We build rides for arcades and family entertainment centres and sell them from a catalogue.
Operators now ask us for a one-seat driving simulator platform with three screens, which moves the driver with the game.

1. Volume: 120 machines a year.
2. Driver: up to 120 kg. Anything a guest may stand on while boarding carries 1,200 N, and no single rise exceeds 400 mm.
3. Motion: at least 250 mm of lift at 400 mm/s, and 14 degrees of pitch and of roll each way. Turning about the vertical has no limit of turns and reaches 50 deg/s.
4. Driving position: force-feedback steering, three pedals, gear lever, handbrake, sound, and three pictures each at least 700 mm wide.
5. Space: every position stays within a circle of 3.2 m and under a 2.4 m ceiling. The operator supplies a barrier and an attendant.
6. Delivery: through a 1.5 m double door, with parts taken off if necessary. It stands on a level floor and is not fixed down.
7. Mass: 450 kg.
8. Supply: the venue's 230 V single-phase, 32 A socket; 5 kW at most.
9. Safety: driver and attendant can each stop it, and only the attendant can restart it. Loss of power, a stop or a failed motor drive must not let the driver fall.
10. Duty: indoors, 5 to 35 °C, 10 hours a day, 300 days a year. Drinks will be spilled on it.
11. Service: the operator's technician reaches the electrics on site with ordinary tools.

Our shop has sheet-metal, tube, machining, welding, painting and electrical departments. Suppliers cover castings, forgings, mouldings, extrusions, rubber, gears, composites and industrial drives.

## Design

## What must move, and how hard

Lift, pitch, roll and endless turning make four powered axes. I allow 144 kg for the cockpit with screens and 120 kg for the driver.

- Vertical: the screens overhang forward, so I estimate 1,150 N on each front strut. Drive peaks are limited to 3,800 N.
- Sideways: the struts lean at most 3.5°, so gravity gives only 264 × 9.81 × sin 3.5° = 160 N. I use 1 kN on one strut to cover acceleration and knocks.
- Boarding: 1,200 N on step, deck and footplate.

## Three struts on a turntable

| Choice | Taken | Alternative | Why it loses |
|---|---|---|---|
| Motion | Three struts on a turntable | Gimbal rings | They give no lift, so they need a lifting drive as well, and their rings must clear screen corners 1.19 m from the axis |
| | | Six-leg platform | Still needs a turntable for endless yaw, with twice the struts |
| Strut place | Beside the cockpit | Under it | The foot floor rises from 650 to about 1,110; screen tops reach 1,720 + 460 + 300 = 2,480 mm |
| Strut ends | Hinge below, ball above | Balls at both ends | Leaves the cockpit free to slide and twist; needs a separate guide |
| Strut brake | On the screw | On the motor | A broken belt would drop the driver |
| Power to the turntable | Slip ring | Cable loop | Limits the turns |

The struts stand 630 mm from the yaw axis. The front heads are 1,091 apart and the rear head is 945 behind them. With 300 mm of stroke, pitch is asin(300/945) = 18.5° and roll asin(300/1,091) = 16°.

## A strut that also guides

A 1 kW motor gives 3.2 N m through a 1:1 belt to a screw of 10 mm lead: 2π × 3.2 × 0.85 / 0.01 = 1,710 N, against 1,150 N. At 3,000 rpm it runs at 500 mm/s. The motor stands beside the barrel, because in line it would lengthen the strut and raise the driver. The 4 N m brake holds 2π × 4 / 0.01 = 2,510 N.

The hinge makes the rod carry side load. A 241 mm stop tube keeps the piston away from the head cap, so 316 mm remain between the middles of piston bands and rod bush at full lift. There the head is 403 mm above the bush: 403 N m in a 40/30 mm tube gives 94 MPa. The M20 stud above the rod is tighter: 65 N m on its 17.6 mm relief gives 121 MPa. Tightest is the ball joint's level stud, loaded 48 mm outside its lug: 3,800 × 0.048 = 182 N m on 20 mm, or 232 MPa, so it is of alloy steel.

At the foot, 1 kN acts 1,171 mm above the hinge, and the bearings are 162 apart: 7.2 kN on each. Half of the strut's 1,150 N adds to one of them, which makes 7.8 kN, or 9.1 kN at the drive's peak. The usual 25 mm insert bearing has a static rating of only about 7.8 kN, so I take the heavier series with the same bore, rated about 11 kN. Two folded bulkheads close each fork into a box against twist.

## Turning without end

A 1.5 kW motor drives a 20:1 gearbox, then a 20-tooth pinion on a fixed ring of 120 teeth: 120:1 in all. This offers 4.8 × 120 = 576 N m before losses; the drive limits it to 400. The gearbox then carries 400/6 = 67 N m against its 210. At 60 deg/s the motor turns at 1,200 rpm.

A sealed four-point ring with a 500 mm ball circle carries the turning frame. For 2 kN m of tilting moment, its twelve inner bolts on 450 mm see 4 × 2,000 / (12 × 0.45) = 1.5 kN each. Its welded seats are faced afterwards, because welding leaves them uneven.

Drives and computer ride on the turning frame, so only mains and the attendant's stop and reset circuits cross the slip ring.

## A cockpit hung from its heads

Two side frames of 50 × 50 × 3 tube carry seat and pedals. The front struts lift a cross beam 316 mm outside these frames: 3,800 × 0.316 = 1,200 N m, or 152 MPa. A 40 mm tube of the same wall would pass 235 MPa.

Each outer screen hangs on a bolted wing. With three times its 15 kg, the 6 mm splice plate alone would see about 370 MPa, so a brace holds each wing. Beams and braces unbolt for delivery.

## Materials and processes at 120 a year

This volume pays for jigs, but not for casting or press tools.

| Pieces | Material | Process and what it asks |
|---|---|---|
| Plinth, hub, forks | S235, 3 to 12 mm | Laser, saw, deburr, fold, weld; bearing seats faced last |
| Covers, corner boxes, screen cases | DC01, 1.2 to 2 mm | Punch or laser, deburr, fold; one thickness of bend radius |
| Cockpit frame | S235 tube | Saw, weld; plane end cuts |
| Head lugs | S235 | Mill from flat bar |
| Belt cases, bearing blocks, head caps | 6061-T6 | Mill from solid |
| Barrels | 6063-T6 profile | Saw, tap, hone |
| Rods | C45 tube | Thread, grind, chrome |
| Trunnions | 42CrMo4 | Turn, drill |
| Yaw pinion | C45 | Turn, hob, harden |

Motors, gearbox, slewing ring, screws, brakes, ball joints, monitors, seat and controls are bought.

## Leads, stops and spills

One 34 mm hose joins housing and cockpit. Its mouths are 529 mm apart parked and an estimated 918 nose-up, so it is 1,250 long. It carries power, video, USB, sound and safety leads to a junction box, where they unplug.

Either stop button opens the safety relay. So does the barrier's gate: its switch comes in the box, on a lead that plugs in between pendant and plinth. The pendant's own plug fits only this lead, so the gate can't be left out. The model doesn't draw this switch and its lead. Contactors, drive torque and brake supply drop together, and only the pendant's button resets it. Each drive also releases its own brake through its own channel, so a tripped drive sets the right brake. Swapped brake plugs would undo this, so each is keyed to its own socket.

Drinks that enter the shoulder openings fall into trays and leave by the top louvres.

## Building and opening it

1. Weld the plinth, face its seat, and fit ring and slip ring.
2. Bolt on the turning frame, then yaw drive and electrics.
3. Build the struts on the bench and lower them into their forks.
4. Hook on the side covers, screw down the deck, then bolt on the step.
5. Stand each strut against a 20 mm bar through its fork, and lower the finished cockpit over the three ball studs.
6. Connect the hose, draw the bars, fit the corner boxes and test every brake with ballast.

For service, the deck unscrews. The covers are unscrewed, unlocked and lifted off, the left one after its step. The front one clears the hose.

## Check against the brief

Four changes asked for below aren't yet in the model that follows: a hand release for the brakes, covers for the gaps within reach, grit in the paint underfoot, and edging beside a switch lead in each strut. All four hold up its release.

| Need | Verdict |
|---|---|
| 120 a year | Met: no process needs dedicated press or casting tools; the barrel profile, with its key groove, may need its own extrusion die |
| 120 kg driver | Motor force met by estimate; trunnion bearings met: 7.8 kN at the 1 kN side load, and 9.1 at the drive's peak, against about 11 |
| 1,200 N standing | Deck about 120 MPa, tread 53 MPa, footplate about 160 MPa between its floor tubes; to be load-tested: a deck rail loaded at mid-length, 1,200 × 0.772 / 4 = 232 N m on 1.90 cm³, or 122 MPa (its 30 × 30 × 5 angle alone would see about 220, too near the 235 of S235, so a 25 × 5 flat is welded under its middle 520 mm), and the sill behind the step, about 145 MPa |
| Rise under 400 mm | Met when parked: 345 from the floor, then 115 and 193; missed after a stop at full lift, where the last rise is 493, until the brakes get their release |
| Lift, pitch, roll | Met: 300 mm, 18.5°, 16° |
| Lift speed | 500 mm/s in mid-stroke; missed near each end, because it tapers over the last 70 mm; will the buyer accept 400 mm/s over less than his 250 mm? |
| Yaw | Met: endless, 60 deg/s |
| Controls, pictures | Met: all fitted; pictures 797 mm wide |
| 3.2 m circle, 2.4 m ceiling | Met: at most 1.39 m from the axis and about 2.2 m high |
| 1.5 m door | Met: 1.3 m with the screens off |
| Unfixed | Met at rest: a boarder tips with 193 N m against over 1,500; in motion to be tested |
| 450 kg | Missed: 520 kg by estimate; will the buyer accept it, plus the brakes' release and the covers? |
| 5 kW, 32 A | About 3.6 kW and 22 A in hard play; all drives at their peak would draw 51 A for a tenth of a second, so the controller caps them at 3.4 kW together: 3.4 + 1.1 = 4.5 kW with the rest of the machine, and 3,400 / (230 × 0.62) + 4.9 = 29 A; to be measured |
| Stops, no fall | Provided; to be proved with ballast |
| Duty, heat, spills | To be tested; the fatigue life of ball studs and welded cross beam must first be worked out for 3,000 hours a year, as their 232 and 152 MPa are for single peaks |
| Service | Met: screws and one key |

These weak spots stay open:

- A fork may let a raised head move 5 mm under 1 kN. If the driver feels this in trials, the fork must be stiffened.
- Gaps between cockpit, struts and housing rely on the barrier and its gate switch. The driver sits inside it: gaps within reach need covers that follow the cockpit through its whole movement, and their shape must be worked out.
- Spills that enter the openings round the struts miss the trays and can reach the strut motors. Motors and plugs are therefore IP65, but the brakes below them must be shown to hold when wet.
- The brakes have no hand release, so a stopped driver may be 300 mm up. They need one that lowers the cockpit slowly; how it limits the speed must be worked out and tried with ballast.
- In each strut one switch lead passes 0.5 mm from a sheet edge, so a burr missed in deburring could cut it. That edge needs a plastic edging strip, and the lead room for it.
- Plain coated plate would be slippery under a spilled drink, so tread, deck and footplate need grit in their paint; the model still has them plain. Their wet grip must be tried.

design.py (build123d, millimetres) builds the pieces and their assembly, and ends with product, the parts list, where each made piece names the folder of its shop programs. Its other words: bodies: what moves as one, the first standing still; joins: how the copies of a body hold; joints: a tree, each at 0 in the pose drawn; stops: copies that meet at the end of a range; loops: pins that close a linkage; couples: gears, screws, belts and cables; cables: drawn only; order: each copy with the way it comes from, and how far; show: about six seconds of the product at work; carries: the load of its use; yearly: how many are made in a year; spec: the ratings, loads, sizes and flows of such a product; drives: what moves each axis; tools: tool points with their payload. Part 1 of 5:

FILE: design.py
"""Three-screen driving motion simulator: a cockpit on three electric struts, on a turntable.

The driver looks along -x. An arm's frame has x pointing out to a strut, a side's frame has x pointing out through a wall.
"""
import math
from collections import namedtuple
from functools import cache

from build123d import *


# Axes
ARM_ANGLES = (0, 120, 240)  # rear, right and left strut
SIDE_ANGLES = (300, 180, 60)  # left, front and right wall
STRUT_R = 630
PIVOT_Z = 239  # trunnion axis
HEAD_Z = 1110  # ball centres, parked
STROKE = 300
OVERRUN = 5  # from each end of the stroke to its buffer

# Plinth
DISC_D, DISC_T, DISC_TOP = 1070, 10, 90
DISC_BORE = 32  # way for the supply lead
FEET, FOOT_R, FOOT_PHASE = 8, 500, 3
FOOT_D, FOOT_H, FOOT_STUD = 50, 28, 60
RIB_FROM, RIB_TO = 110, 470
INLET_ANGLE, INLET_R, INLET_Z = 160, 480, 45
INLET_W, INLET_H, INLET_LEG, INLET_T, INLET_PITCH = 110, 60, 35, 3, 50
SUPPLY_D, SUPPLY_THREAD, SOCKET_THREAD = 14, 25, 16  # lead 3 x 4 mm2; M25 gland and GX16 socket

# Yaw bearing and drive
MODULE, RING_TEETH, PINION_TEETH, BACKLASH = 5, 120, 20, 0.3
RING_H, RING_STEP, RING_BORE, RING_TRACK, RING_BALL = 40, 8, 420, 500, 16
RING_BOLTS, RING_OUTER_PCD, RING_INNER_PCD, RING_SINK = 12, 555, 450, 11
RING_PHASE, HUB_PHASE = FOOT_PHASE + 7.5, 5  # its screws end between the ribs, and between the screws of the electrics
RING_SEAT_T, RING_SEAT_STOCK, RING_SEAT_W = 8, 12, 45  # each seat is faced flat within 0.1 after welding
RING_PILOT_H, RING_PILOT_W, RING_PILOT_PLAY = 2.5, 5, 0.2
RING_Z, GEAR_BORE = DISC_TOP + RING_SEAT_T, RING_TRACK + 2
RING_ACCESS_D, RING_ACCESS_ANGLE = 20, 94  # the yaw brings each ring screw under this hole in turn
GEAR_GUARD_R, GEAR_GUARD_T = 313, 2
PINION_ANGLE, PINION_Z, PINION_W, PINION_BORE = 26, 102, 36, 32
PINION_R = MODULE * (RING_TEETH + PINION_TEETH) / 2
PINION_KEY, PINION_KEYWAY, KEYWAY_R = (10, 8, 32), 19.3, 0.5  # DIN 6885
PINION_GUARD_R, PINION_GUARD_FLAT, PINION_GUARD_LEG, PINION_GUARD_H = 62, 26, 47, 50
END_WASHER_D, END_WASHER_T = 50, 8
GEARBOX_RATIO, GEARBOX_PILOT, GEARBOX_FLANGE, GEARBOX_PCD = 20, 114, 12, 132
GEARBOX_INPUT_Z, GEARBOX_NOSE = 84, 100
SLIP_D, SLIP_H, SLIP_PCD, SLIP_FOOT = 70, 110, 88, 6
TORQUE_ARM_W, TORQUE_ARM_FOOT, TORQUE_ARM_T, TORQUE_ARM_PITCH = 40, 45, 2, 22
SLIP_PIN_X, SLIP_PIN_D, SLIP_PIN_H, TORQUE_ARM_LIFT, TORQUE_ARM_EYE = 24, 8, 14, 5, 18  # the pin floats in a rubber grommet
HOME_R = 150
PLINTH_EARTH, HUB_EARTH, COCKPIT_EARTH = (75, 0), (55, -95), (78, 1140)

# Turning frame
HUB_Z, HUB_T = RING_Z + RING_H + RING_SEAT_T, 8
FLOOR_Z = HUB_Z + HUB_T
HUB_TIP, HUB_NOTCH, HUB_BORE = 550, 462, 104  # the slip ring lifts out through the bore
ARM_GAP, ARM_T, ARM_ROOT, ARM_KNEE = 106, 6, 240, 360
ARM_OUT = ARM_GAP / 2 + ARM_T
PAD_W, PAD_H, PAD_T, PAD_CORNER, PAD_PLAY, TRUNNION_WINDOW = 86, 146, 10, 20, 0.4, 62
PAD_OUT = ARM_GAP / 2 + PAD_T
BULKHEAD_IN, BULKHEAD_OUT, BULKHEAD_TOP, BULKHEAD_T = 370, 450, 450, 3  # two bulkheads close each fork into a box, against twist
BULKHEAD_HOLE, BULKHEAD_BORE, BULKHEAD_HOLE_Z = 50, 42, 310
SETTING_BAR_D, SETTING_BAR_Z = 20, 395  # a bar through the fork stands its strut upright while the cockpit is hung, and takes a lifting sling
SETTING_BAR_PLAY = 0.6  # in its holes, before the powder coat
END_T, END_Z, END_TOP = 6, 140, 380
SILL_T, SILL_HALF, SILL_H = 6, 420, 80
WELD_NUT_FLATS, WELD_NUT_H, WELD_NUT_HOLE = 14, 6.5, 10.5  # DIN 929 M8
RAIL_A, RAIL_LEG, RAIL_T, RAIL_FLAT_L = 291, 30, 5, 520
DECK_SCREW_U, DECK_HOLE = (-240, 0, 240), 7

# Housing
SKIRT_Z, SHOULDER_Z, DECK_Z = 130, 345, 460
WALL_A, DECK_A = 375, 293
COVER_T, COVER_HALF, DECK_T = 2, 424, 4
SHOULDER_LEAN, SHOULDER_L = 36.5, 136
BOX_W, BOX_R, BOX_NOSE_Z, BOX_SEAM_R = 216, 690, 390, 521
BOX_OPENING = (140, 124, 13)  # along the slope, across, and from the nose; 27 stay free for a finger at the strut's full lean
DECK_TAB_W = 120  # closes the opening inboard, so that the box draws off past its strut
NOSE_SCREW_Z = (160, 365)
COVER_SCREW_U, COVER_SCREW_Z = (-400, -135, 135, 400), 165
VENT_U, VENT_Z = 135, 283
LOUVRE_L, LOUVRE_W, LOUVRE_H, LOUVRE_PITCH, LOUVRES = 66, 12, 6, 19, 5
CHEVRONS, CHEVRON_PITCH, CHEVRON_H, CHEVRON_W, CHEVRON_TIP, CHEVRON_AT = 14, 41, 52, 13.5, 22, 46
LOCK_AT, LOCK_D, LOCK_L = 95, 19, 23
HOOK_U, HOOK_T, HOOK_DROP, HOOK_PLAY, HOOK_W, HOOK_H = 260, 4, 10, 1, 8, 24  # a cover hangs on its sill, so it can't sink off its lock
TRAY_L, TRAY_DEPTH, TRAY_BACK, TRAY_END, TRAY_APRON, TRAY_T = 600, 46, 62, 20, 22, 1.2
STEP_U, STEP_BOLT_Z, STEP_Z = (-365, -170), (165, 212), 140
STEP_MID, STEP_L, STEP_DEPTH, STEP_T, STEP_CORNER = -268, 268, 118, 8, 35
BRACKET_T, BRACKET_W, BRACKET_FOOT_H, BRACKET_BOLT = 4, 40, 92, 24
HOSE_D, HOSE_THREAD, HOSE_U, HOSE_Z = 34, 40, 335, 190
HOSE_NOTCH = (60, 92)  # the gland sits in the sill, and the front cover lifts off over it
# Stations of the hose's service loop, parked: body, place and heading
HOSE_LOOP = [("turret", (-695, -275, 150), (-1, 0.5, -0.05)), ("turret", (-865, -170, 185), (-1, 0.8, 0.65)),
             ("turret", (-935, -45, 375), (0.3, 0.35, 1)), ("cockpit", (-715, -35, 550), (1, -0.1, 0.3))]

# Strut guard
GUARD_Z, GUARD_T, GUARD_IN = 385, 1.5, 75.2
SLOTS, SLOT_PITCH, SLOT_L, SLOT_W, SLOT_LEAN, SLOT_MID = 23, 23, 68, 8, 45, 735
GUARD_SCREW_Z = (440, 410)

# Strut
CASE_Z, CASE_H, CASE_W, CASE_NOSE, CASE_TAIL = 156, 52, 94, 42, 148
POCKET_H, POCKET_W, POCKET_END, POCKET_R, CASE_CORNER = 36, 76, 5, 9, 6
LID_T, LID_SCREW_X, LID_SCREW_Y, LID_HOLE = 4, (-125, 33), 42.5, 5  # the lid floats on its screws until the brake is centred on its hub
BRAKE_Z, BRAKE_D, BRAKE_L, BRAKE_PCD, BRAKE_FLANGE, BRAKE_WAY = CASE_Z - LID_T, 87, 42.3, 72, 6, 25
BRAKE_HUB_D, BRAKE_HUB_L, BRAKE_BORE, BRAKE_DISC_D, BRAKE_DISC_T = 24, 18, 11, 62, 6
SPACER_D, SPACER_WALL = 18, 2.5
ENCODER_D, ENCODER_H, ENCODER_PCD, ENCODER_GAP = 48, 16, 37.7, 2
BLOCK_Z, BLOCK_H, BLOCK_W = CASE_Z + CASE_H, 62, 90
BEARING_D, BEARING_BORE, BEARING_W, BEARING_Z = 35, 15, 11, 244  # 7202
BLOCK_LIP_D, BLOCK_LIP, BLOCK_RECESS = 29, 6, 36
JACK_Z, JACK_TAP = BLOCK_Z + 10, 14  # a bolt pushes the motor away and holds the belt tight
BARREL_Z, BARREL_L = BLOCK_Z + BLOCK_H, 705
BARREL, BORE, PORT_PITCH, BARREL_CORNER = 75, 63, 56.5, 4  # ISO 15552, size 63
PILOT_D = BORE - 0.2
GROOVE_W, GROOVE_R = 8.3, 34.5
SWITCH_Y, SWITCH_W, SWITCH_DEEP, SWITCH_MOUTH, SWITCH_LIP, SWITCH_L = 13, 6.4, 5, 5, 1.2, 28  # T-slots
SWITCH_BEYOND = 12  # each end of the stroke: a switch is on for 10 either side of its middle, from 2 into the overrun until the buffer is flat
BREATHER_D, BREATHER_L, BREATHER_Z = 10, 5, (292, SLOT_MID + 9 * SLOT_PITCH)  # below and above the piston; the upper pair lies behind a slot of the guard
GREASE_D, GREASE_Z = 6, 430  # through the key groove, under the guard: reaches the screw when the rod is out
CAP_T, CAP_PCD, CAP_BORE, CAP_GAP = 10, 48, 22, 1  # the gap under its flange lets the cap clamp the outer rings
BUFFER_T, TOP_BUFFER_D = 10, 56
LOW_BUFFER_T, LOW_BUFFER_D, LOW_BUFFER_BORE = 25, 50, 26  # takes 50 J; a loaded strut brings 35 J at full speed
STRIKER_D, STRIKER_T, STRIKER_SINK = 61, 11, 6.5  # the buffer plate, which sinks the heads of the nut's screws
HEAD_CAP_Z, HEAD_CAP_H, HEAD_CAP_SPIGOT, HEAD_CAP_SINK = BARREL_Z + BARREL_L, 50, 8, 28
STRUT_TOP = HEAD_CAP_Z + HEAD_CAP_H
BUSH_D, BUSH_L, SEAL_D, SEAL_H = 44, 40, 50, 7
SCREW_D, SCREW_LEAD, SCREW_L, SCREW_END = 20, 10, 490, 12
SCREW_Z = BEARING_Z + 2 * BEARING_W
NUT_D, NUT_L, NUT_FLANGE_D, NUT_FLANGE_T, NUT_FLATS, NUT_PCD = 36, 51, 58, 10, 44, 47  # DIN 69051
NUT_ANGLES = (0, 45, 135, 180, 225, 315)
PISTON_Z = BARREL_Z + CAP_T + LOW_BUFFER_T + OVERRUN + STRIKER_T + NUT_FLANGE_T
PISTON_D, PISTON_L, PISTON_BORE, PISTON_POCKET = 62, 80, 23, 43
BAND_ROOT, BAND_W, BAND_AT = 58, 10, (7, 63)
GUIDE_KEY_L, GUIDE_KEY_W, GUIDE_KEY_SEAT, GUIDE_KEY_H = 32, 8, 28, 6
MAGNET_D, MAGNET_T, MAGNET_SEAT = 10, 3, 22  # one under each switch slot
ROD_Z, ROD_D, ROD_BORE, ROD_STOCK = PISTON_Z + PISTON_L, 40, 30, 41
ROD_THREAD, ROD_PITCH, ROD_ENGAGED, ROD_THREAD_L = 33, 1.5, 24, 27
SOCKET_D, SOCKET_H, BALL_D, STUD_D, STUD_REACH, STUD_L = 54, 52, 38, 20, 48, 70
STUD_FLATS, STUD_FLATS_L, STUD_KEY = 27, 14, 10  # for a spanner at the collar, and a hexagon key in the end
SOCKET_ENGAGED, SOCKET_NUT_H, SOCKET_SETTING = 24, 10, 3  # the socket is turned to face its lug, and locked
PLUG_COLLAR, PLUG_STUD, PLUG_FLATS = 8, SOCKET_ENGAGED + SOCKET_NUT_H + SOCKET_SETTING, 36
PLUG_Z = HEAD_Z - SOCKET_H - SOCKET_NUT_H - SOCKET_SETTING - PLUG_COLLAR
ROD_L = PLUG_Z - ROD_Z
STOP_TUBE_D, STOP_TUBE_WALL = 50, 4
STOP_TUBE_L = HEAD_CAP_Z - HEAD_CAP_SPIGOT - OVERRUN - STROKE - BUFFER_T - ROD_Z
TIP_BUSH_D, TIP_BUSH_L = 29.6, 9
BELT_CENTRES, BELT_PITCH, BELT_W, PULLEY_TEETH = 100, 5, 15, 40  # HTD 5M
PULLEY_Z, PULLEY_L, PULLEY_FLANGE = 171, 28, 68
TRUNNION_D, TRUNNION_SPIGOT, TRUNNION_FLANGE_D, TRUNNION_FLANGE_T = 25, 10, 58, 10
TRUNNION_SHOULDER, TRUNNION_L, TRUNNION_BOLTS = 29, 58, 43
UNIT_BOLTS, UNIT_HOLE, UNIT_FLANGE, UNIT_RING_AT, UNIT_RING_L = 117, 12, 13, 2.1, 38.1  # UCFLX05
Motor = namedtuple("Motor", "flange length pilot pcd hole shaft shaft_l")
STRUT_MOTOR = Motor(80, 130, 70, 90, 6.6, 19, 36.5)
YAW_MOTOR = Motor(130, 215, 110, 145, 9, 22, 55)
MOTOR_FLANGE_T = 12

# Cockpit frame
TUBE, FRAME_HALF = 50, 230
FRAME_Y = FRAME_HALF - TUBE / 2
POST_X, CHIN, LOWER_Z, RISER_X, UPPER_Z, TAIL_X = -750, 112, 625, -47, 778, 440  # centre lines of the side frames
FLOOR_TUBE_X, NOSE_TUBE_Z, LOOM_Y, LOOM_HOLE = -305, 775, 120, 25
BEAM_X, BEAM_Z = -STRUT_R / 2, 1175
SLANT, SLANT_ANGLE, NOTCH = 30, 42, (-612, 905)
PLATE_T, PLATE_TOP = 2, 1187
FOOTPLATE_T, FOOTPLATE_BEND_X, FOOTPLATE_RISE = 3, -335, 16
SEAT_PLATE_T, SEAT_PLATE_X = 4, (-60, 405)
LUG_W, LUG_T, LUG_BELOW, LUG_ABOVE, LUG_HOLE = 56, 40, 32, 106, 20.5
LUG_SINK_D, LUG_SINK = 37.5, 3  # the washer locks the stud in its slot
LUG_FUNNEL_AT, LUG_FUNNEL, LUG_CHAMFER = 15, 30, 3  # lead the stud and its collar in
YOKE_Z, YOKE_T, YOKE_L, YOKE_W, REAR_ARM_TOP_Y = 1160, 8, 170, 60, 60
BRACE, BRACE_FOOT, BRACE_HEAD = 25, (-672, 960), 620
BRACE_LUG = (36, 30, 6)  # the brace ends on a lug, not in a long mitre
BRACE_PLATE, BRACE_BOLTS = (92, 36, 6), 68  # each wing comes off with its brace
HOSE_RAMP_AT, HOSE_Y, HOSE_DROP, HOSE_DIP = -190, -55, 70, 25  # the hose ends under the footplate, where the cockpit rises least
HOSE_BRACKET_W, HOSE_BRACKET_FOOT = 70, 30
SHELF_T, WHEEL_SHELF = 5, (140, 260)
SIDE_SHELF_X, SIDE_SHELF_Y, SIDE_SHELF_Z, SIDE_SHELF_W, SIDE_POST = (-190, 150), 345, 1000, 100, 40

# Screens
SCREEN_X, SCREEN_Z, SCREEN_PITCH, SCREEN_TURN = -705, 1250, 814, 30
SCREEN_W, SCREEN_H, SCREEN_DEPTH, SCREEN_T = 812, 470, 55, 1.2
DISPLAY_W, DISPLAY_H, PICTURE, PICTURE_RISE = 808, 362, (797, 334), 8  # a 34 inch 21:9 monitor
MASK_H, MASK_FOOT = 52, 40  # the dark strips above and below it
CLINCH_HOLE, CLINCH_D, CLINCH_H = 8.7, 11, 4  # M6
SCREEN_BEAM_W, SCREEN_BEAM_H, BEAM_CAP_T = 80, 20, 2
SADDLE_T, SADDLE_FROM, SADDLE_REACH, SADDLE_WAY = 6, 170, 130, 14  # the three beams are bolted on two saddles, so that the frame passes a door
SADDLE_BOLT_X, CENTRE_BOLTS, WING_BOLTS = -68, (255, 395), (15, 112)  # from the middle, and from the joint
VESA, VESA_HOLE, UPRIGHT_W, UPRIGHT_D, UPRIGHT_L = 100, 6, 25, 25, 310  # VESA 100, M4
SCREEN_FOOT_Y, SCREEN_FOOT_X = (-360, -300, 300, 360), -25
SLEEVE_D, VESA_SLEEVE_D, SLEEVE_WALL = 12, 10, 2  # keep the screws from crushing the tubes
SCREEN_HOLE = 8  # for M6: the far holes of mask, case and welded beam still meet
SCREEN_PORT = (0, 110, 60, 40)  # across, up, width and height of the cable opening

# Seat and controls
SEAT_Z = UPPER_Z + TUBE / 2 + SEAT_PLATE_T
RUNNER_Y, RUNNER_H, SEAT_BOLT_X = 160, 30, (0, 215)
# Sections of the seat: middle of the shell (x, z), crest of the bolster (x, z), half width, padding
SEAT_ROWS = [(-122, 858, -162, 900, 190, 44), (-100, 860, -152, 938, 212, 58), (-45, 860, -110, 972, 228, 66), (40, 852, -10, 1008, 243, 68),
             (160, 850, 100, 1035, 250, 66), (275, 872, 180, 1062, 250, 62), (333, 965, 228, 1110, 245, 55), (355, 1110, 262, 1190, 236, 48),
             (366, 1240, 280, 1262, 238, 44), (378, 1325, 246, 1322, 264, 44), (385, 1382, 230, 1372, 275, 44), (386, 1435, 266, 1428, 250, 44),
             (383, 1492, 304, 1488, 178, 44), (382, 1575, 322, 1577, 134, 42), (379, 1632, 338, 1635, 104, 32), (372, 1659, 352, 1660, 56, 16)]
SHELL_T = 6
STRAP_W, STRAP_T, SHOULDER_Y, SHOULDER_SLOT_Z, LAP_SLOT, LAP_ANCHOR_X = 46, 2, 70, 1466, (192, 985), 324
ANCHOR_SLEEVE_D, ANCHOR_SLEEVE_WALL = 16, 2.5
BUCKLE = (165, 932)
WHEEL_AT, WHEEL_RAKE, WHEEL_D, WHEEL_GRIP = (-243, 0, 1297), 28, 262, 30
WHEEL_SCREWS = [(x, y) for x in (-400, -360) for y in (-80, 80)]
PEDAL_Y, PEDAL_PIVOT, PEDAL_BASE_W = (-85, 0, 85), (-195, 24), 300
PEDAL_SCREWS = [(x, y) for x in (-290, -130) for y in (-125, 125)]
SHIFTER_X, HANDBRAKE_X, STOP_X, LEVER_PIVOT_Z, LEVER_SCREW = 5, -122, 108, 18, 42
WOOFER_X, WOOFER_L, WOOFER_W, WOOFER_H = 122, 270, 290, 168
WOOFER_SCREWS = [(x, y) for x in (-90, 90) for y in (-95, 95)]
JUNCTION_Z, JUNCTION, JUNCTION_SCREW = 1000, (50, 120, 180), 60

# Electrics on the hub plate: (out, along) in a side's or an arm's frame
DRIVE_A, DRIVE_U, DRIVE_L, DRIVE_H, DRIVE_W, YAW_DRIVE_W = 245, (-112, -42, 28, 110), 150, 170, 55, 80
RESISTOR_AT, RESISTOR = [(a, u) for u in (-235, 235) for a in (296, 337)], (40, 115, 20)
COMPUTER_A, COMPUTER, COMPUTER_FEET = 235, (210, 300, 150), 140
TAB, TAB_T = 12, 4
DIN_A, DIN_L, DIN_SCREW = 140, 310, 140
RAIL_GEAR = {"Breaker": (-137, 18, 72), "Auxiliary breaker": (-118.5, 18, 72), "Contactor": (-86, 45, 85), "Safety relay": (-3, 23, 112), "Controller": (46, 70, 62),
             "Power supply": (108, 50, 118)}  # along, width, height
CONTACTOR_PITCH = 47
CHANNEL_R = 295
FILTER, AMPLIFIER = (100, 70, 55), (110, 76, 40)
BOARD_L, BOARD_W, BOARD_T, BOARD_CORNER, STANDOFF_H = 130, 84, 1.6, 3, 10
BOARD_HOLES = [(x, y) for x in (-60, 0, 60) for y in (-37, 37)]
BOARD_PLUGS = {"supply": (-38, -33), "control": (22, -33), **{f"brake {n + 1}": (28 * n - 42, 33) for n in range(4)}}
NOSE_CLAMP_Z, CLAMP_BORE, CLAMP_REACH = 1168, 22, 19
FAN, FAN_T, FAN_PITCH, FAN_BORE, GRILLE_T = 120, 38, 105, 116, 1
FAN_A, FAN_U = 298, 228  # the fans blow in from under the hub plate; the air leaves by chevrons, louvres and the struts' openings

CLEARANCE = {3: 3.4, 4: 4.5, 5: 5.5, 6: 6.6, 8: 9, 10: 11, 12: 13.5}
COARSE = {3: 0.5, 4: 0.7, 5: 0.8, 6: 1, 8: 1.25, 10: 1.5, 12: 1.75, 20: 2.5}
LOW = (Align.CENTER, Align.CENTER, Align.MIN)
HIGH = (Align.CENTER, Align.CENTER, Align.MAX)


def sin(degrees):
    return math.sin(math.radians(degrees))


def cos(degrees):
    return math.cos(math.radians(degrees))


def tan(degrees):
    return math.tan(math.radians(degrees))


def polar(radius, angle):
    return radius * cos(angle), radius * sin(angle)


def ring_of(diameter, count, first=0):
    return [polar(diameter / 2, first + 360 * k / count) for k in range(count)]


def square_of(across, along=None):
    return [(x * across / 2, y * (along or across) / 2) for x in (-1, 1) for y in (-1, 1)]


def turned_by(angle, x, y):
    return x * cos(angle) - y * sin(angle), x * sin(angle) + y * cos(angle)


def facing(at, way):
    """A place whose z points along way: the seat of a screw, a nut or a gland."""
    return Plane(at, z_dir=way).location


def outline(*corners):
    """A polygon; a corner with a third figure is rounded to that radius."""
    with BuildSketch() as sketch:
        with BuildLine():
            Polyline(*[c[:2] for c in corners], close=True)
        make_face()
        for x, y, radius in [c for c in corners if len(c) == 3]:
            fillet(sketch.vertices().sort_by_distance((x, y, 0))[0], radius)
    return sketch.sketch


def folded(thickness, *corners):
    """The section of a folded sheet: corners of its outer face, the metal on their left, each bend one thickness in radius."""
    points = [Vector(*c) for c in corners]
    ways = [(b - a).normalized() for a, b in zip(points, points[1:])]
    lefts = [Vector(-w.Y, w.X) for w in ways]
    outer, inner = [corners[0]], [tuple(points[0] + lefts[0] * thickness)[:2]]
    for corner, before, after in zip(corners[1:-1], lefts, lefts[1:]):
        convex = before.cross(after).Z > 0
        across = Vector(*corner) + (before + after) * (thickness / (1 + before.dot(after)))
        outer.append((*corner, thickness * (2 if convex else 1)))
        inner.append((across.X, across.Y, thickness * (1 if convex else 2)))
    return outline(*outer, corners[-1], tuple(points[-1] + lefts[-1] * thickness)[:2], *inner[::-1])


def gear_outline(teeth, first=0):
    """Involute teeth of 20 degrees, thinned by half the backlash; the first points along the angle first."""
    pitch = MODULE * teeth / 2
    base, tip, root = pitch * cos(20), pitch + MODULE, pitch - 1.25 * MODULE
    involute = lambda r: math.tan(math.acos(base / r)) - math.acos(base / r)
    half = lambda r: math.degrees(math.pi / 2 / teeth - BACKLASH / 4 / pitch + involute(pitch) - involute(max(r, base)))
    start, step = max(base, root), 360 / teeth
    radii = [start + (tip - start) * f for f in (0, 0.15, 0.4, 0.7, 1)]
    edges = []
    for angle in [first + k * step for k in range(teeth)]:
        for side in (-1, 1):
            flank = [polar(r, angle + side * half(r)) for r in radii]
            edges.append(Edge.make_spline([Vector(*p) for p in flank]) if teeth < 40 else Edge.make_three_point_arc(*flank[::2]))
            if root < base:
                edges.append(Edge.make_line(polar(root, angle + side * half(base)), flank[0]))
        edges.append(Edge.make_three_point_arc(*[polar(tip, angle + s * half(tip)) for s in (-1, 0, 1)]))
        edges.append(Edge.make_three_point_arc(*[polar(root, angle + a) for a in (half(start), step / 2, step - half(start))]))
    face = Face(Wire.combine(edges)[0])
    return face.fillet_2d(MODULE / 2, [v for v in face.vertices() if math.hypot(v.X, v.Y) < root + 0.01]) if root < base else face


# Tubes: each lies along its own z and is cut at both ends by a plane through its axis
Section = namedtuple("Section", "w h wall r")
Member = namedtuple("Member", "section length start end place")
MAIN_TUBE = Section(TUBE, TUBE, 3, 5)
SLANT_TUBE = Section(SLANT, SLANT, 2, 3)
BRACE_TUBE = Section(BRACE, BRACE, 2, 3)
POST_TUBE = Section(SIDE_POST, SIDE_POST, 3, 5)
BEAM_TUBE = Section(SCREEN_BEAM_W, SCREEN_BEAM_H, 2, 3)
UPRIGHT_TUBE = Section(UPRIGHT_D, UPRIGHT_W, 2, 3)


def member(section, a, b, across, cut_a=None, cut_b=None):
    """A tube from a to b, its width along across; cut_a and cut_b are the normals of its end faces."""
    way = (Vector(b) - Vector(a)).normalized()
    frame = Plane(a, x_dir=Vector(across) - way * way.dot(Vector(across)), z_dir=way)
    angles = lambda n: tuple(math.degrees(math.atan(-Vector(n).dot(d) / Vector(n).dot(way))) for d in (frame.x_dir, frame.y_dir)) if n else (0, 0)
    return Member(section, (Vector(b) - Vector(a)).length, angles(cut_a), angles(cut_b), frame.location)


def mitred(section, across, *path):
    """Tubes along a path, mitred where they meet."""
    ways = [(Vector(b) - Vector(a)).normalized() for a, b in zip(path, path[1:])]
    cuts = [None, *[tuple(u + v) for u, v in zip(ways, ways[1:])], None]
    return [member(section, a, b, across(way), cuts[k], cuts[k + 1]) for k, (a, b, way) in enumerate(zip(path, path[1:], ways))]


def sawn(tube):
    w, h, wall, r = tube.section
    with BuildPart() as part:
        with BuildSketch(Plane.XY.offset(-2 * w)):
            RectangleRounded(w, h, r)
            RectangleRounded(w - 2 * wall, h - 2 * wall, r - wall, mode=Mode.SUBTRACT)
        extrude(amount=tube.length + 4 * w)
        for z, (mitre, bevel), keep in ((0, tube.start, Keep.TOP), (tube.length, tube.end, Keep.BOTTOM)):
            split(bisect_by=Plane((0, 0, z), z_dir=(-tan(mitre), -tan(bevel), 1)), keep=keep)
    return part.part


def drilled_tube(tube, diameter, centres, along):
    """A tube with cross holes; centres and along are in the frame that the tube was laid out in."""
    with BuildPart() as part:
        add(sawn(tube))
        with Locations(*[tube.place.inverse() * facing(c, along) for c in centres]):
            Cylinder(diameter / 2, 2 * TUBE, mode=Mode.SUBTRACT)
    return part.part


X, Y, Z = (1, 0, 0), (0, 1, 0), (0, 0, 1)
ARMS = [Rot(0, 0, a) for a in ARM_ANGLES]
SIDES = LEFT, FRONT, RIGHT = [Rot(0, 0, a) for a in SIDE_ANGLES]
STRUTS = [arm * Pos(STRUT_R, 0, 0) for arm in ARMS]
HEADS = [(*polar(STRUT_R, a), HEAD_Z) for a in ARM_ANGLES]
STUDS = [Pos(head) * Rot(0, 0, a) for head, a in zip(HEADS, (180, 270, 90))]  # x along each ball stud, into the cockpit
WING = [Pos(SCREEN_X, s * SCREEN_PITCH / 2, SCREEN_Z) * Rot(0, 0, -s * SCREEN_TURN) * Pos(0, s * SCREEN_PITCH / 2, 0) for s in (-1, 1)]
SCREENS = [WING[0], Pos(SCREEN_X, 0, SCREEN_Z), WING[1]]  # origin: the middle of the face's lower edge


def point(frame, x, y, z):
    return tuple((frame * Pos(x, y, z)).position)


def way(frame, x, y, z):
    return tuple((frame * Pos(x, y, z)).position - frame.position)


# ---------------------------------------------------------------- Plinth
FOOT_AT = ring_of(2 * FOOT_R, FEET, FOOT_PHASE)
HOME_AT = polar(HOME_R, ARM_ANGLES[2])
SLIP_HOLES = ring_of(SLIP_PCD, 4, 45)
RING_HOLES = ring_of(RING_OUTER_PCD, RING_BOLTS, RING_PHASE)
DISC_TAPS = {12: FOOT_AT, 10: [*RING_HOLES, HOME_AT], 5: [*SLIP_HOLES, PLINTH_EARTH]}
RIB = member(POST_TUBE, (RIB_FROM, 0, DISC_TOP - DISC_T - SIDE_POST / 2), (RIB_TO, 0, DISC_TOP - DISC_T - SIDE_POST / 2), Y)
INLET = Rot(0, 0, INLET_ANGLE) * Pos(INLET_R, 0, INLET_Z)


def make_plinth_disc():
    with BuildPart() as disc:
        with BuildSketch():
            Circle(DISC_D / 2)
            Circle(DISC_BORE / 2, mode=Mode.SUBTRACT)
            for size, centres in DISC_TAPS.items():
                with Locations(*centres):
                    Circle(size / 2, mode=Mode.SUBTRACT)
        extrude(amount=DISC_T)
    return disc.part


def ring_seat(bore):
    """Carries a ring of the slewing bearing and centres it by its bore. Origin: the welded face."""
    pilot, inside, outside = (bore - RING_PILOT_PLAY) / 2, bore / 2 - RING_PILOT_W, bore / 2 + RING_SEAT_W
    top = RING_SEAT_T + RING_PILOT_H
    with BuildPart() as seat:
        revolve(Plane.XZ * outline((inside, 0), (outside, 0), (outside, RING_SEAT_T), (pilot, RING_SEAT_T), (pilot, top - 0.5), (pilot - 0.5, top), (inside, top)), Axis.Z)
    return seat.part


def make_gear_seat():
    with BuildPart() as seat:
        add(ring_seat(GEAR_BORE))
        with Locations(*RING_HOLES):
            Hole(10 / 2)
    return seat.part


def make_plinth_rib():
    return sawn(RIB)


def make_inlet_bracket():
    top = DISC_TOP - DISC_T - INLET_Z
    with BuildPart() as bracket:
        extrude(Plane.XZ * folded(INLET_T, (0, top - INLET_H), (0, top), (-INLET_LEG, top)), amount=INLET_W / 2, both=True)
        with BuildSketch(Plane.YZ):
            with Locations((INLET_PITCH / 2, 0)):
                Circle(SUPPLY_THREAD / 2 + 0.2)
            with Locations((-INLET_PITCH / 2, 0)):
                Circle(SOCKET_THREAD / 2 + 0.2)
        extrude(amount=-INLET_T, mode=Mode.SUBTRACT)
    return bracket.part


# ---------------------------------------------------------------- Turning frame
SILL_A = WALL_A - COVER_T - SILL_T
PINION_AT = polar(PINION_R, PINION_ANGLE)
GEARBOX = Pos(*PINION_AT, FLOOR_Z) * Rot(0, 0, SIDE_ANGLES[2] + 90)  # x along the input shaft
YAW_INPUT = GEARBOX * Pos(GEARBOX_NOSE, 0, GEARBOX_INPUT_Z) * Rot(0, 90, 0)
PINION = Pos(*PINION_AT, PINION_Z) * Rot(0, 0, PINION_ANGLE + 180)
DRIVES = [LEFT * Pos(DRIVE_A, u, FLOOR_Z) for u in DRIVE_U]
RESISTORS = [LEFT * Pos(a, u, FLOOR_Z) for a, u in RESISTOR_AT]
COMPUTER_AT = FRONT * Pos(COMPUTER_A, 0, FLOOR_Z)
DIN = RIGHT * Pos(DIN_A, 0, FLOOR_Z)
FILTER_AT, BOARD_AT, AMPLIFIER_AT = [arm * Pos(CHANNEL_R, 0, FLOOR_Z) for arm in ARMS]
SLIP_TOP = DISC_TOP + SLIP_H
TORQUE_ARM_X = HUB_BORE / 2 + 4
TORQUE_ARM_FEET = [(TORQUE_ARM_X + TORQUE_ARM_FOOT - 18, s * TORQUE_ARM_PITCH / 2) for s in (-1, 1)]
FANS = [side * Pos(FAN_A, s * FAN_U, FLOOR_Z) for side, s in ((FRONT, -1), (FRONT, 1), (RIGHT, 1))]


def tabs_along_x(length):
    return [(s * (length + TAB) / 2, 0) for s in (-1, 1)]


def tabs_along_y(length, xs=(0,)):
    return [(x, s * (length + TAB) / 2) for x in xs for s in (-1, 1)]


COMPUTER_TABS = tabs_along_y(COMPUTER[1], (-COMPUTER_FEET / 2, COMPUTER_FEET / 2))
GEAR_SCREWS = [  # on top of the tabs of the electrical units
    *[d * Pos(x, y, TAB_T) for d in DRIVES for x, y in tabs_along_x(DRIVE_L)],
    *[r * Pos(x, y, TAB_T) for r in RESISTORS for x, y in tabs_along_y(RESISTOR[1])],
    *[COMPUTER_AT * Pos(x, y, TAB_T) for x, y in COMPUTER_TABS],
    *[FILTER_AT * Pos(x, y, TAB_T) for x, y in tabs_along_x(FILTER[0])],
    *[AMPLIFIER_AT * Pos(x, y, TAB_T) for x, y in tabs_along_x(AMPLIFIER[0])]]
RAIL_SCREWS = [DIN * Pos(0, s * DIN_SCREW, 1) for s in (-1, 1)]
STANDOFFS = [BOARD_AT * Pos(x, y, 0) for x, y in BOARD_HOLES]
GEARBOX_SCREWS = [GEARBOX * Pos(x, y, GEARBOX_FLANGE) for x, y in ring_of(GEARBOX_PCD, 4, 45)]
FAN_SCREWS = [fan * Pos(x, y, FAN_T + 2 * GRILLE_T) for fan in FANS for x, y in square_of(FAN_PITCH)]
HUB_TAPS = {size: [tuple(p.position)[:2] for p in places] for size, places in ((8, GEARBOX_SCREWS), (5, GEAR_SCREWS + RAIL_SCREWS), (4, FAN_SCREWS), (3, STANDOFFS))}
HUB_TAPS[5] += [*TORQUE_ARM_FEET, HUB_EARTH]
HUB_SINKS = ring_of(RING_INNER_PCD, RING_BOLTS, HUB_PHASE)
SINK_10, SINK_5 = 22.4, 11.3  # ISO 10642 heads


def make_hub_plate():
    tip = (SILL_A - HUB_TIP * cos(60)) / sin(60)
    fork = [(HUB_TIP, -tip), (HUB_TIP, -ARM_GAP / 2), (HUB_NOTCH, -ARM_GAP / 2, 10), (HUB_NOTCH, ARM_GAP / 2, 10), (HUB_TIP, ARM_GAP / 2), (HUB_TIP, tip)]
    with BuildPart() as plate:
        with BuildSketch():
            add(outline(*[(*turned_by(a, *c[:2]), *c[2:]) for a in ARM_ANGLES for c in fork]))
            Circle(HUB_BORE / 2, mode=Mode.SUBTRACT)
            with Locations(PINION_AT):
                Circle(GEARBOX_PILOT / 2 + 0.5, mode=Mode.SUBTRACT)  # the play sets the backlash
            with Locations(HOME_AT):
                Circle(12.5 / 2, mode=Mode.SUBTRACT)
            with Locations(polar(RING_OUTER_PCD / 2, RING_ACCESS_ANGLE)):
                Circle(RING_ACCESS_D / 2, mode=Mode.SUBTRACT)
            with Locations(*[tuple(fan.position)[:2] for fan in FANS]):
                Circle(FAN_BORE / 2, mode=Mode.SUBTRACT)
            for size, centres in HUB_TAPS.items():
                with Locations(*centres):
                    Circle(size / 2, mode=Mode.SUBTRACT)
        extrude(amount=HUB_T)
        with Locations(*[(x, y, HUB_T) for x, y in HUB_SINKS]):
            CounterSinkHole(CLEARANCE[10] / 2, SINK_10 / 2, counter_sink_angle=90)
    return plate.part


def make_race_seat():
    with BuildPart() as seat:
        add(ring_seat(RING_BORE))
        with Locations(*HUB_SINKS):
            Hole(CLEARANCE[10] / 2)
    return seat.part


END_R = BOX_R - COVER_T - END_T
PAD_TAPS = {10: [(0, s * UNIT_BOLTS / 2) for s in (-1, 1)]}
SETTING_BAR_R = STRUT_R - BARREL / 2 - GUARD_T - SETTING_BAR_D / 2


def make_arm_plate():
    """Origin: the trunnion axis."""
    local = lambda r, z, *rounding: (r - STRUT_R, z - PIVOT_Z, *rounding)
    top = DECK_Z - DECK_T
    with BuildPart() as plate:
        with BuildSketch():
            add(outline(local(ARM_ROOT, FLOOR_Z), local(END_R, FLOOR_Z), local(END_R, END_TOP), local(BOX_SEAM_R - 8, top), local(ARM_KNEE, top, 20), local(ARM_ROOT, 210, 20)))
            with Locations((0, PAD_PLAY / 2)):  # the pad lies on the lower edge
                RectangleRounded(PAD_W + PAD_PLAY, PAD_H + PAD_PLAY, PAD_CORNER, mode=Mode.SUBTRACT)
            with Locations(local(SETTING_BAR_R + SETTING_BAR_PLAY / 2, SETTING_BAR_Z)):  # the strut presses the bar against the inboard edge
                Circle((SETTING_BAR_D + SETTING_BAR_PLAY) / 2, mode=Mode.SUBTRACT)
        extrude(amount=ARM_T)
    return plate.part


def make_bearing_pad():
    """Let into an arm plate, flush inside; it takes the bolts of a trunnion bearing."""
    return plain_plate(PAD_W, PAD_H, PAD_T, PAD_CORNER, [(0, 0, TRUNNION_WINDOW), *[(x, y, 10) for x, y in PAD_TAPS[10]]])


def make_bulkhead():
    """Two stand face to face between the arm plates, and their flanges meet. Origin: the foot, outside."""
    top = BULKHEAD_TOP - FLOOR_Z
    with BuildPart() as bulkhead:
        extrude(Plane.XZ * folded(BULKHEAD_T, ((BULKHEAD_OUT - BULKHEAD_IN) / 2, top), (0, top), (0, 0)), amount=ARM_GAP / 2, both=True)
        with Locations(facing((0, 0, BULKHEAD_HOLE_Z - FLOOR_Z), (-1, 0, 0))):
            Hole(BULKHEAD_HOLE / 2, BULKHEAD_T + 1)
    return bulkhead.part


END_TAPS = {6: [(0, z - END_Z) for z in NOSE_SCREW_Z]}


def make_end_plate():
    with BuildPart() as plate:
        with BuildSketch():
            Rectangle(2 * ARM_OUT - ARM_T, END_TOP - END_Z, align=(Align.CENTER, Align.MIN))
            with Locations(*END_TAPS[6]):
                Circle(6 / 2, mode=Mode.SUBTRACT)
        extrude(amount=END_T)
    return plate.part


SILL_TAPS = {6: [(u, COVER_SCREW_Z - HUB_Z) for u in COVER_SCREW_U]}


def sill(centres, diameter):
    with BuildPart() as plate:
        with BuildSketch():
            add(outline((-SILL_HALF, 0), (SILL_HALF, 0), (SILL_HALF, SILL_H, 6), (-SILL_HALF, SILL_H, 6)))
            with Locations(*[(u, z - HUB_Z) for u, z in centres]):
                Circle(diameter / 2, mode=Mode.SUBTRACT)
            with Locations(*SILL_TAPS[6]):
                Circle(6 / 2, mode=Mode.SUBTRACT)
        extrude(amount=SILL_T)
    return plate.part


def make_sill():
    return sill([(u, z) for u in STEP_U for z in STEP_BOLT_Z], WELD_NUT_HOLE)


def make_front_sill():
    return sill([(HOSE_U, HOSE_Z)], HOSE_THREAD + 0.5)


RAIL_HALF = (RAIL_A * sin(60) - ARM_OUT) / cos(60)
RAIL_SCREW_IN, RAIL_MITRE = 18, 60


def make_deck_rail():
    """Angle along z, its corner on the axis: x points in under the deck, y down."""
    with BuildPart() as rail:
        extrude(outline((0, 0), (RAIL_LEG, 0), (RAIL_LEG, RAIL_T), (RAIL_T, RAIL_T), (RAIL_T, RAIL_LEG), (0, RAIL_LEG)), amount=RAIL_HALF, both=True)
        for s in (-1, 1):
            split(bisect_by=Plane((0, 0, s * RAIL_HALF), z_dir=(sin(RAIL_MITRE), 0, s * cos(RAIL_MITRE))), keep=Keep.BOTTOM)
        with Locations(*[facing((RAIL_SCREW_IN, 0, u), Y) for u in DECK_SCREW_U]):
            Cylinder(5 / 2, RAIL_T, align=LOW, mode=Mode.SUBTRACT)
    return rail.part


def make_rail_flat():
    """Doubles the upright leg of a deck rail over its middle."""
    return plain_plate(RAIL_FLAT_L, RAIL_LEG - RAIL_T, RAIL_T, 0)


def make_torque_arm():
    """Takes the slip ring's housing round with the turning frame."""
    rise = SLIP_TOP + TORQUE_ARM_LIFT + TORQUE_ARM_T - FLOOR_Z
    back = TORQUE_ARM_X + TORQUE_ARM_T
    with BuildPart() as arm:
        section = folded(TORQUE_ARM_T, (TORQUE_ARM_X + TORQUE_ARM_FOOT, TORQUE_ARM_T), (back, TORQUE_ARM_T), (back, rise), (SLIP_PIN_X - TORQUE_ARM_EYE / 2 - 6, rise))
        extrude(Plane.XZ * section, amount=TORQUE_ARM_W / 2, both=True)
        with Locations(*TORQUE_ARM_FEET):
            Hole(CLEARANCE[5] / 2)
        with Locations((SLIP_PIN_X, 0, rise)):
            Hole(TORQUE_ARM_EYE / 2)
    return arm.part


def pinion_keyway():
    half = PINION_KEY[0] / 2
    return outline((0, -half), (PINION_KEYWAY, -half, KEYWAY_R), (PINION_KEYWAY, half, KEYWAY_R), (0, half))


def make_yaw_pinion():
    with BuildPart() as pinion:
        extrude(gear_outline(PINION_TEETH), amount=PINION_W, dir=Z)
        with BuildSketch():
            Circle(PINION_BORE / 2)
            add(pinion_keyway())
        extrude(amount=PINION_W, mode=Mode.SUBTRACT)
        with Locations((0, 0, PINION_W)):
            Cone(PINION_BORE / 2, PINION_BORE / 2 + 1, 1, align=HIGH, mode=Mode.SUBTRACT)
    return pinion.part


def make_pinion_guard():
    """Keeps fingers from the mesh. Origin: the pinion's axis; x points away from the ring."""
    half = [(PINION_GUARD_R, PINION_GUARD_FLAT), (PINION_GUARD_FLAT, PINION_GUARD_R), (-PINION_GUARD_LEG, PINION_GUARD_R)]
    with BuildPart() as guard:
        extrude(folded(COVER_T, *[(x, -y) for x, y in half[::-1]], *half), amount=PINION_GUARD_H, dir=Z)
    return guard.part


GEAR_GUARD_GAP = math.degrees(math.asin(PINION_GUARD_R / (GEAR_GUARD_R - GEAR_GUARD_T / 2)))  # either side of the pinion


def make_gear_guard():
    """Runs round the ring's teeth, from one leg of the pinion guard to the other. The pinion lies on +x."""
    section = Plane.XZ.rotated((0, 0, GEAR_GUARD_GAP))
    with BuildPart() as guard:
        with BuildSketch(section):
            with Locations((GEAR_GUARD_R, 0)):
                Rectangle(GEAR_GUARD_T, PINION_GUARD_H, align=(Align.CENTER, Align.MIN))
        revolve(axis=Axis.Z, revolution_arc=360 - 2 * GEAR_GUARD_GAP)
    return guard.part


def make_pinion_washer():
    with BuildPart() as washer:
        Cylinder(END_WASHER_D / 2, END_WASHER_T, align=HIGH)
        chamfer(washer.edges().filter_by(GeomType.CIRCLE).sort_by(Axis.Z)[-1], 1)
        CounterSinkHole(CLEARANCE[10] / 2, SINK_10 / 2, counter_sink_angle=90)
    return washer.part


# ---------------------------------------------------------------- Covers
WALL_H = SHOULDER_Z - SKIRT_Z
SHOULDER = Plane((0, 0, WALL_H), x_dir=Y, z_dir=(cos(SHOULDER_LEAN), 0, sin(SHOULDER_LEAN)))  # on a cover: y runs up the slope
SHOULDER_TOP_HALF = COVER_HALF + 4 - SHOULDER_L * sin(SHOULDER_LEAN) * tan(60)
SHOULDER_FROM = 6  # the slanted edges start clear of the bend
COVERS = [side * Pos(WALL_A, 0, SKIRT_Z) for side in SIDES]
LOCKS = [cover * SHOULDER.location * Pos(0, LOCK_AT, 0) for cover in COVERS]
COVER_HOLES = [(u, COVER_SCREW_Z - SKIRT_Z, CLEARANCE[6]) for u in COVER_SCREW_U]
STEP_HOLES = [(u, z - SKIRT_Z, CLEARANCE[8]) for u in STEP_U for z in STEP_BOLT_Z]
LOUVRE_AT = [(s * VENT_U, VENT_Z - SKIRT_Z + (k - (LOUVRES - 1) / 2) * LOUVRE_PITCH) for s in (-1, 1) for k in range(LOUVRES)]
CHEVRON = [(x - (CHEVRON_W + CHEVRON_TIP) / 2, y) for x, y in (
    (0, -CHEVRON_H / 2), (CHEVRON_W, -CHEVRON_H / 2), (CHEVRON_W + CHEVRON_TIP, 0), (CHEVRON_W, CHEVRON_H / 2), (0, CHEVRON_H / 2), (CHEVRON_TIP, 0))]
CHEVRON_U = [(k - (CHEVRONS - 1) / 2) * CHEVRON_PITCH for k in range(CHEVRONS)]


def louvre_hood():
    """A wedge on the sheet's face, highest along its open lower edge, with slanted ends."""
    with BuildPart() as hood:
        extrude(Plane.YZ * outline((-LOUVRE_W / 2, 0), (LOUVRE_W / 2, 0), (-LOUVRE_W / 2, LOUVRE_H)), amount=LOUVRE_L / 2, both=True)
        for s in (-1, 1):
            split(bisect_by=Plane((s * LOUVRE_L / 2, 0, 0), z_dir=(s, 0, 1)), keep=Keep.BOTTOM)
    return hood.part


def side_cover(holes):
    """Origin: the middle of the lower edge, outside."""
    top = (-SHOULDER_L * sin(SHOULDER_LEAN), WALL_H + SHOULDER_L * cos(SHOULDER_LEAN))
    hood = louvre_hood()
    with BuildPart() as cover:
        extrude(Plane.XZ * folded(COVER_T, (0, 0), (0, WALL_H), top), amount=COVER_HALF, both=True)
        with BuildSketch(SHOULDER):
            for s in (-1, 1):
                add(outline((s * COVER_HALF, SHOULDER_FROM), (s * COVER_HALF, SHOULDER_L), (s * SHOULDER_TOP_HALF, SHOULDER_L)))
            with Locations(*[(u, CHEVRON_AT) for u in CHEVRON_U]):
                add(outline(*CHEVRON))
            with Locations((0, LOCK_AT)):
                Circle(LOCK_D / 2 + 0.1)
        extrude(amount=COVER_T + 1, both=True, mode=Mode.SUBTRACT)
        with BuildSketch(Plane.YZ):
            for u, z, diameter in holes:
                with Locations((u, z)):
                    Circle(diameter / 2)
        extrude(amount=-COVER_T, mode=Mode.SUBTRACT)
        with Locations(*[Plane.YZ.location * Pos(u, z, 0) for u, z in LOUVRE_AT]):
            add(hood)
        with Locations(*[Plane.YZ.location * Pos(u, z, -COVER_T) for u, z in LOUVRE_AT]):
            add(hood, mode=Mode.SUBTRACT)
    return cover.part


def make_left_cover():
    return side_cover(COVER_HOLES + STEP_HOLES)


def make_front_cover():
    with BuildPart() as cover:
        add(side_cover(COVER_HOLES))
        with BuildSketch(Plane.YZ):
            with Locations((HOSE_U, 0)):
                Rectangle(*HOSE_NOTCH, align=(Align.CENTER, Align.MIN))
        extrude(amount=-COVER_T, mode=Mode.SUBTRACT)
    return cover.part


def make_right_cover():
    return side_cover(COVER_HOLES)


def make_cover_hook():
    """Origin: the sill's top edge, outside; x points in."""
    throat, back = SILL_T + HOOK_PLAY, SILL_T + HOOK_PLAY + HOOK_W
    with BuildPart() as hook:
        extrude(outline((0, 0), (throat, 0), (throat, 3 - HOOK_DROP), (throat + 3, -HOOK_DROP), (back, -HOOK_DROP, 2), (back, HOOK_W, 4), (0, HOOK_H)), amount=HOOK_T, dir=Z)
    return hook.part


TRAY_Z = LOUVRE_AT[-1][1] - LOUVRE_W / 2


def make_drip_tray():
    """Catches what comes through the chevrons and lets it out by the top louvres. It is bedded in adhesive sealant, which closes its corners too.
    Origin: the middle of its floor's edge, on the wall."""
    bend = 2 * TRAY_T
    with BuildPart() as tray:
        extrude(Plane.XZ * folded(TRAY_T, (0, -TRAY_APRON), (0, 0), (-TRAY_DEPTH, 0), (-TRAY_DEPTH, TRAY_BACK)), amount=TRAY_L / 2 - bend, both=True)
        ends = folded(TRAY_T, (-TRAY_L / 2, TRAY_END), (-TRAY_L / 2, -TRAY_T), (TRAY_L / 2, -TRAY_T), (TRAY_L / 2, TRAY_END))
        extrude(Plane.YZ.offset(TRAY_T - TRAY_DEPTH) * ends, amount=TRAY_DEPTH - TRAY_T - bend, dir=X)
    return tray.part


BOX_SLOPE = Vector(BOX_R - BOX_SEAM_R, BOX_NOSE_Z - DECK_Z)
BOX_SLOPE_L = BOX_SLOPE.length

def make_corner_cheek():
    """Origin: the foot of the corner box's nose."""
    local = lambda r, z, *rounding: (r - BOX_R, z - SKIRT_Z, *rounding)
    heel, tip, top = HUB_TIP + 5, 399, DECK_Z - DECK_T - 1
    with BuildPart() as cheek:
        extrude(outline(local(heel, SKIRT_Z), local(BOX_R, SKIRT_Z), local(BOX_R, BOX_NOSE_Z, 2 * COVER_T), local(BOX_SEAM_R, DECK_Z), local(BOX_SEAM_R, top),
                        local(tip, top), local(tip, top - 6), local(heel, SHOULDER_Z - 2)), amount=COVER_T, dir=Z)
    return cheek.part


def make_corner_nose():
    knee, seam = Vector(0, 0, BOX_NOSE_Z - SKIRT_Z), Vector(BOX_SEAM_R - BOX_R, 0, DECK_Z - SKIRT_Z)
    slope = Plane(knee, x_dir=seam - knee, z_dir=(seam - knee).cross(Vector(0, -1, 0)))
    _, width, margin = BOX_OPENING
    with BuildPart() as nose:
        extrude(Plane.XZ * folded(COVER_T, (0, 0), (0, knee.Z), (seam.X, seam.Z)), amount=BOX_W / 2 - COVER_T, both=True)
        with BuildSketch(slope):
            with Locations((margin, 0)):
                RectangleRounded(BOX_SLOPE_L, width, 5, align=(Align.MIN, Align.CENTER))
        extrude(amount=COVER_T + 1, both=True, mode=Mode.SUBTRACT)
        with Locations(*[facing((0, 0, z - SKIRT_Z), X) for z in NOSE_SCREW_Z]):
            Hole(CLEARANCE[6] / 2, COVER_T + 1)
    return nose.part


DECK_SINKS = [turned_by(a, RAIL_A - RAIL_SCREW_IN, u) for a in SIDE_ANGLES for u in DECK_SCREW_U]


def make_deck():
    root = (DECK_A - BOX_W / 2 * sin(60)) / cos(60)
    tongue = [(root, -BOX_W / 2), (BOX_SEAM_R - 1, -BOX_W / 2), (BOX_SEAM_R - 1, BOX_W / 2), (root, BOX_W / 2)]
    knee = Vector(BOX_SEAM_R + 2, DECK_T)
    tip = knee + BOX_SLOPE.normalized() * (BOX_SLOPE_L - BOX_OPENING[0] - BOX_OPENING[2] - 2)
    tab = Plane.XZ * folded(DECK_T, (tip.X, tip.Y), (knee.X, knee.Y), (root, DECK_T))
    with BuildPart() as deck:
        extrude(outline(*[turned_by(a, *c) for a in ARM_ANGLES for c in tongue]), amount=DECK_T, dir=Z)
        for arm in ARMS:
            extrude(arm * tab, amount=DECK_TAB_W / 2, both=True)
        with Locations(*[(x, y, DECK_T) for x, y in DECK_SINKS]):
            CounterSinkHole(DECK_HOLE / 2, SINK_5 / 2, counter_sink_angle=90)
    return deck.part


def make_step_tread():
    with BuildPart() as tread:
        extrude(outline((0, -STEP_L / 2, 4), (STEP_DEPTH, -STEP_L / 2, STEP_CORNER), (STEP_DEPTH, STEP_L / 2, STEP_CORNER), (0, STEP_L / 2, 4)), amount=STEP_T, dir=Z)
    return tread.part


def make_step_bracket():
    """A gusset with a foot bent off it. Origin: the heel, on the wall."""
    top, bend = SHOULDER_Z - STEP_T - STEP_Z, 2 * BRACKET_T
    with BuildPart() as bracket:
        extrude(folded(BRACKET_T, (0, BRACKET_W), (0, 0), (26, 0)), amount=BRACKET_FOOT_H, dir=Z)
        gusset = outline((bend + 4, BRACKET_FOOT_H), (bend + 4, 50), (26, 50), (26, 60), (STEP_DEPTH - 12, top - 20), (STEP_DEPTH - 12, top), (bend + 4, top))
        extrude(Plane.XZ * gusset, amount=BRACKET_T, dir=Y)
        with Locations(*[facing((0, BRACKET_BOLT, z - STEP_Z), X) for z in STEP_BOLT_Z]):
            Hole(CLEARANCE[8] / 2, BRACKET_T + 1)
    return bracket.part


# ---------------------------------------------------------------- Struts: x points out, the motor stands inboard
PORTS = square_of(PORT_PITCH)
MOTOR_HOLES = [(x - BELT_CENTRES, y) for x, y in ring_of(STRUT_MOTOR.pcd, 4, 45)]
LID_HOLES = [(x, s * LID_SCREW_Y) for x in LID_SCREW_X for s in (-1, 1)]
CAP_HOLES = ring_of(CAP_PCD, 4, 45)
NUT_HOLES = [polar(NUT_PCD / 2, a) for a in NUT_ANGLES]
BRAKE_HOLES, ENCODER_HOLES = ring_of(BRAKE_PCD, 3, 60), ring_of(ENCODER_PCD, 2, 90)
CASE_L, CASE_MID = CASE_NOSE + CASE_TAIL, (CASE_NOSE - CASE_TAIL) / 2
CASE_SHAFT_HOLE, MOTOR_SEAT, MOTOR_SLIDE = 44, STRUT_MOTOR.pilot + 0.2, 2  # the motor slides to tighten the belt
COUNTERBORE_8, COUNTERBORE_6, COUNTERBORE_5, CASE_SINK, CAP_SINK = 15, 11, 10, 9, 5
LID_TAP, CAP_TAP, TRUNNION_TAP, NUT_TAP, PORT_TAP = 12, 14, 17, 17, 26  # depths of thread


def blind_hole(size, thread):
    """A tapped hole below z = 0: the thread at its major diameter, the drill three pitches deeper, and its point."""
    core = size - COARSE[size]
    depth = thread + 3 * COARSE[size]
    with BuildPart() as hole:
        revolve(Plane.XZ * outline((0, 0), (0, -depth - core / 2 * tan(20)), (core / 2, -depth), (core / 2, -thread), (size / 2, -thread), (size / 2, 0)), Axis.Z)
    return hole.part


def make_belt_case():
    with BuildPart() as case:
        with BuildSketch():
            with Locations((CASE_MID, 0)):
                RectangleRounded(CASE_L, CASE_W, CASE_CORNER)
            Circle(CASE_SHAFT_HOLE / 2, mode=Mode.SUBTRACT)
            with Locations((-BELT_CENTRES, 0)):
                SlotCenterToCenter(MOTOR_SLIDE, MOTOR_SEAT, mode=Mode.SUBTRACT)
        extrude(amount=CASE_H)
        with BuildSketch():
            with Locations((CASE_MID, 0)):
                RectangleRounded(CASE_L - 2 * POCKET_END, POCKET_W, POCKET_R)
        extrude(amount=POCKET_H, mode=Mode.SUBTRACT)
        with Locations(*[facing((x, y, POCKET_H), (0, 0, -1)) for x, y in PORTS]):
            CounterBoreHole(CLEARANCE[8] / 2, COUNTERBORE_8 / 2, CASE_SINK, CASE_H - POCKET_H)
        with Locations(*[(x, y, CASE_H) for x, y in MOTOR_HOLES]):
            Hole(5 / 2, CASE_H - POCKET_H)
        with Locations(*[facing((x, y, 0), (0, 0, -1)) for x, y in LID_HOLES]):
            add(blind_hole(4, LID_TAP), mode=Mode.SUBTRACT)
    return case.part


def make_belt_lid():
    """Closes the belt case and carries the brake."""
    with BuildPart() as lid:
        with BuildSketch():
            with Locations((CASE_MID, 0)):
                RectangleRounded(CASE_L, CASE_W + 6, CASE_CORNER)
            Circle(BRAKE_WAY / 2, mode=Mode.SUBTRACT)
            with Locations(*LID_HOLES):
                Circle(LID_HOLE / 2, mode=Mode.SUBTRACT)
            with Locations(*BRAKE_HOLES):
                Circle(4 / 2, mode=Mode.SUBTRACT)
        extrude(amount=LID_T)
    return lid.part


BRAKE_HUB_Z = BRAKE_Z - BRAKE_FLANGE - BRAKE_HUB_L
SPACER_L = PULLEY_Z - BRAKE_HUB_Z - BRAKE_HUB_L


def make_pulley_spacer():
    """Between the screw's pulley and the brake's hub."""
    return ring(SPACER_D, SPACER_D - 2 * SPACER_WALL, SPACER_L)


BLOCK_SEAT = BEARING_Z - BLOCK_Z
BLOCK_PIVOT = PIVOT_Z - BLOCK_Z
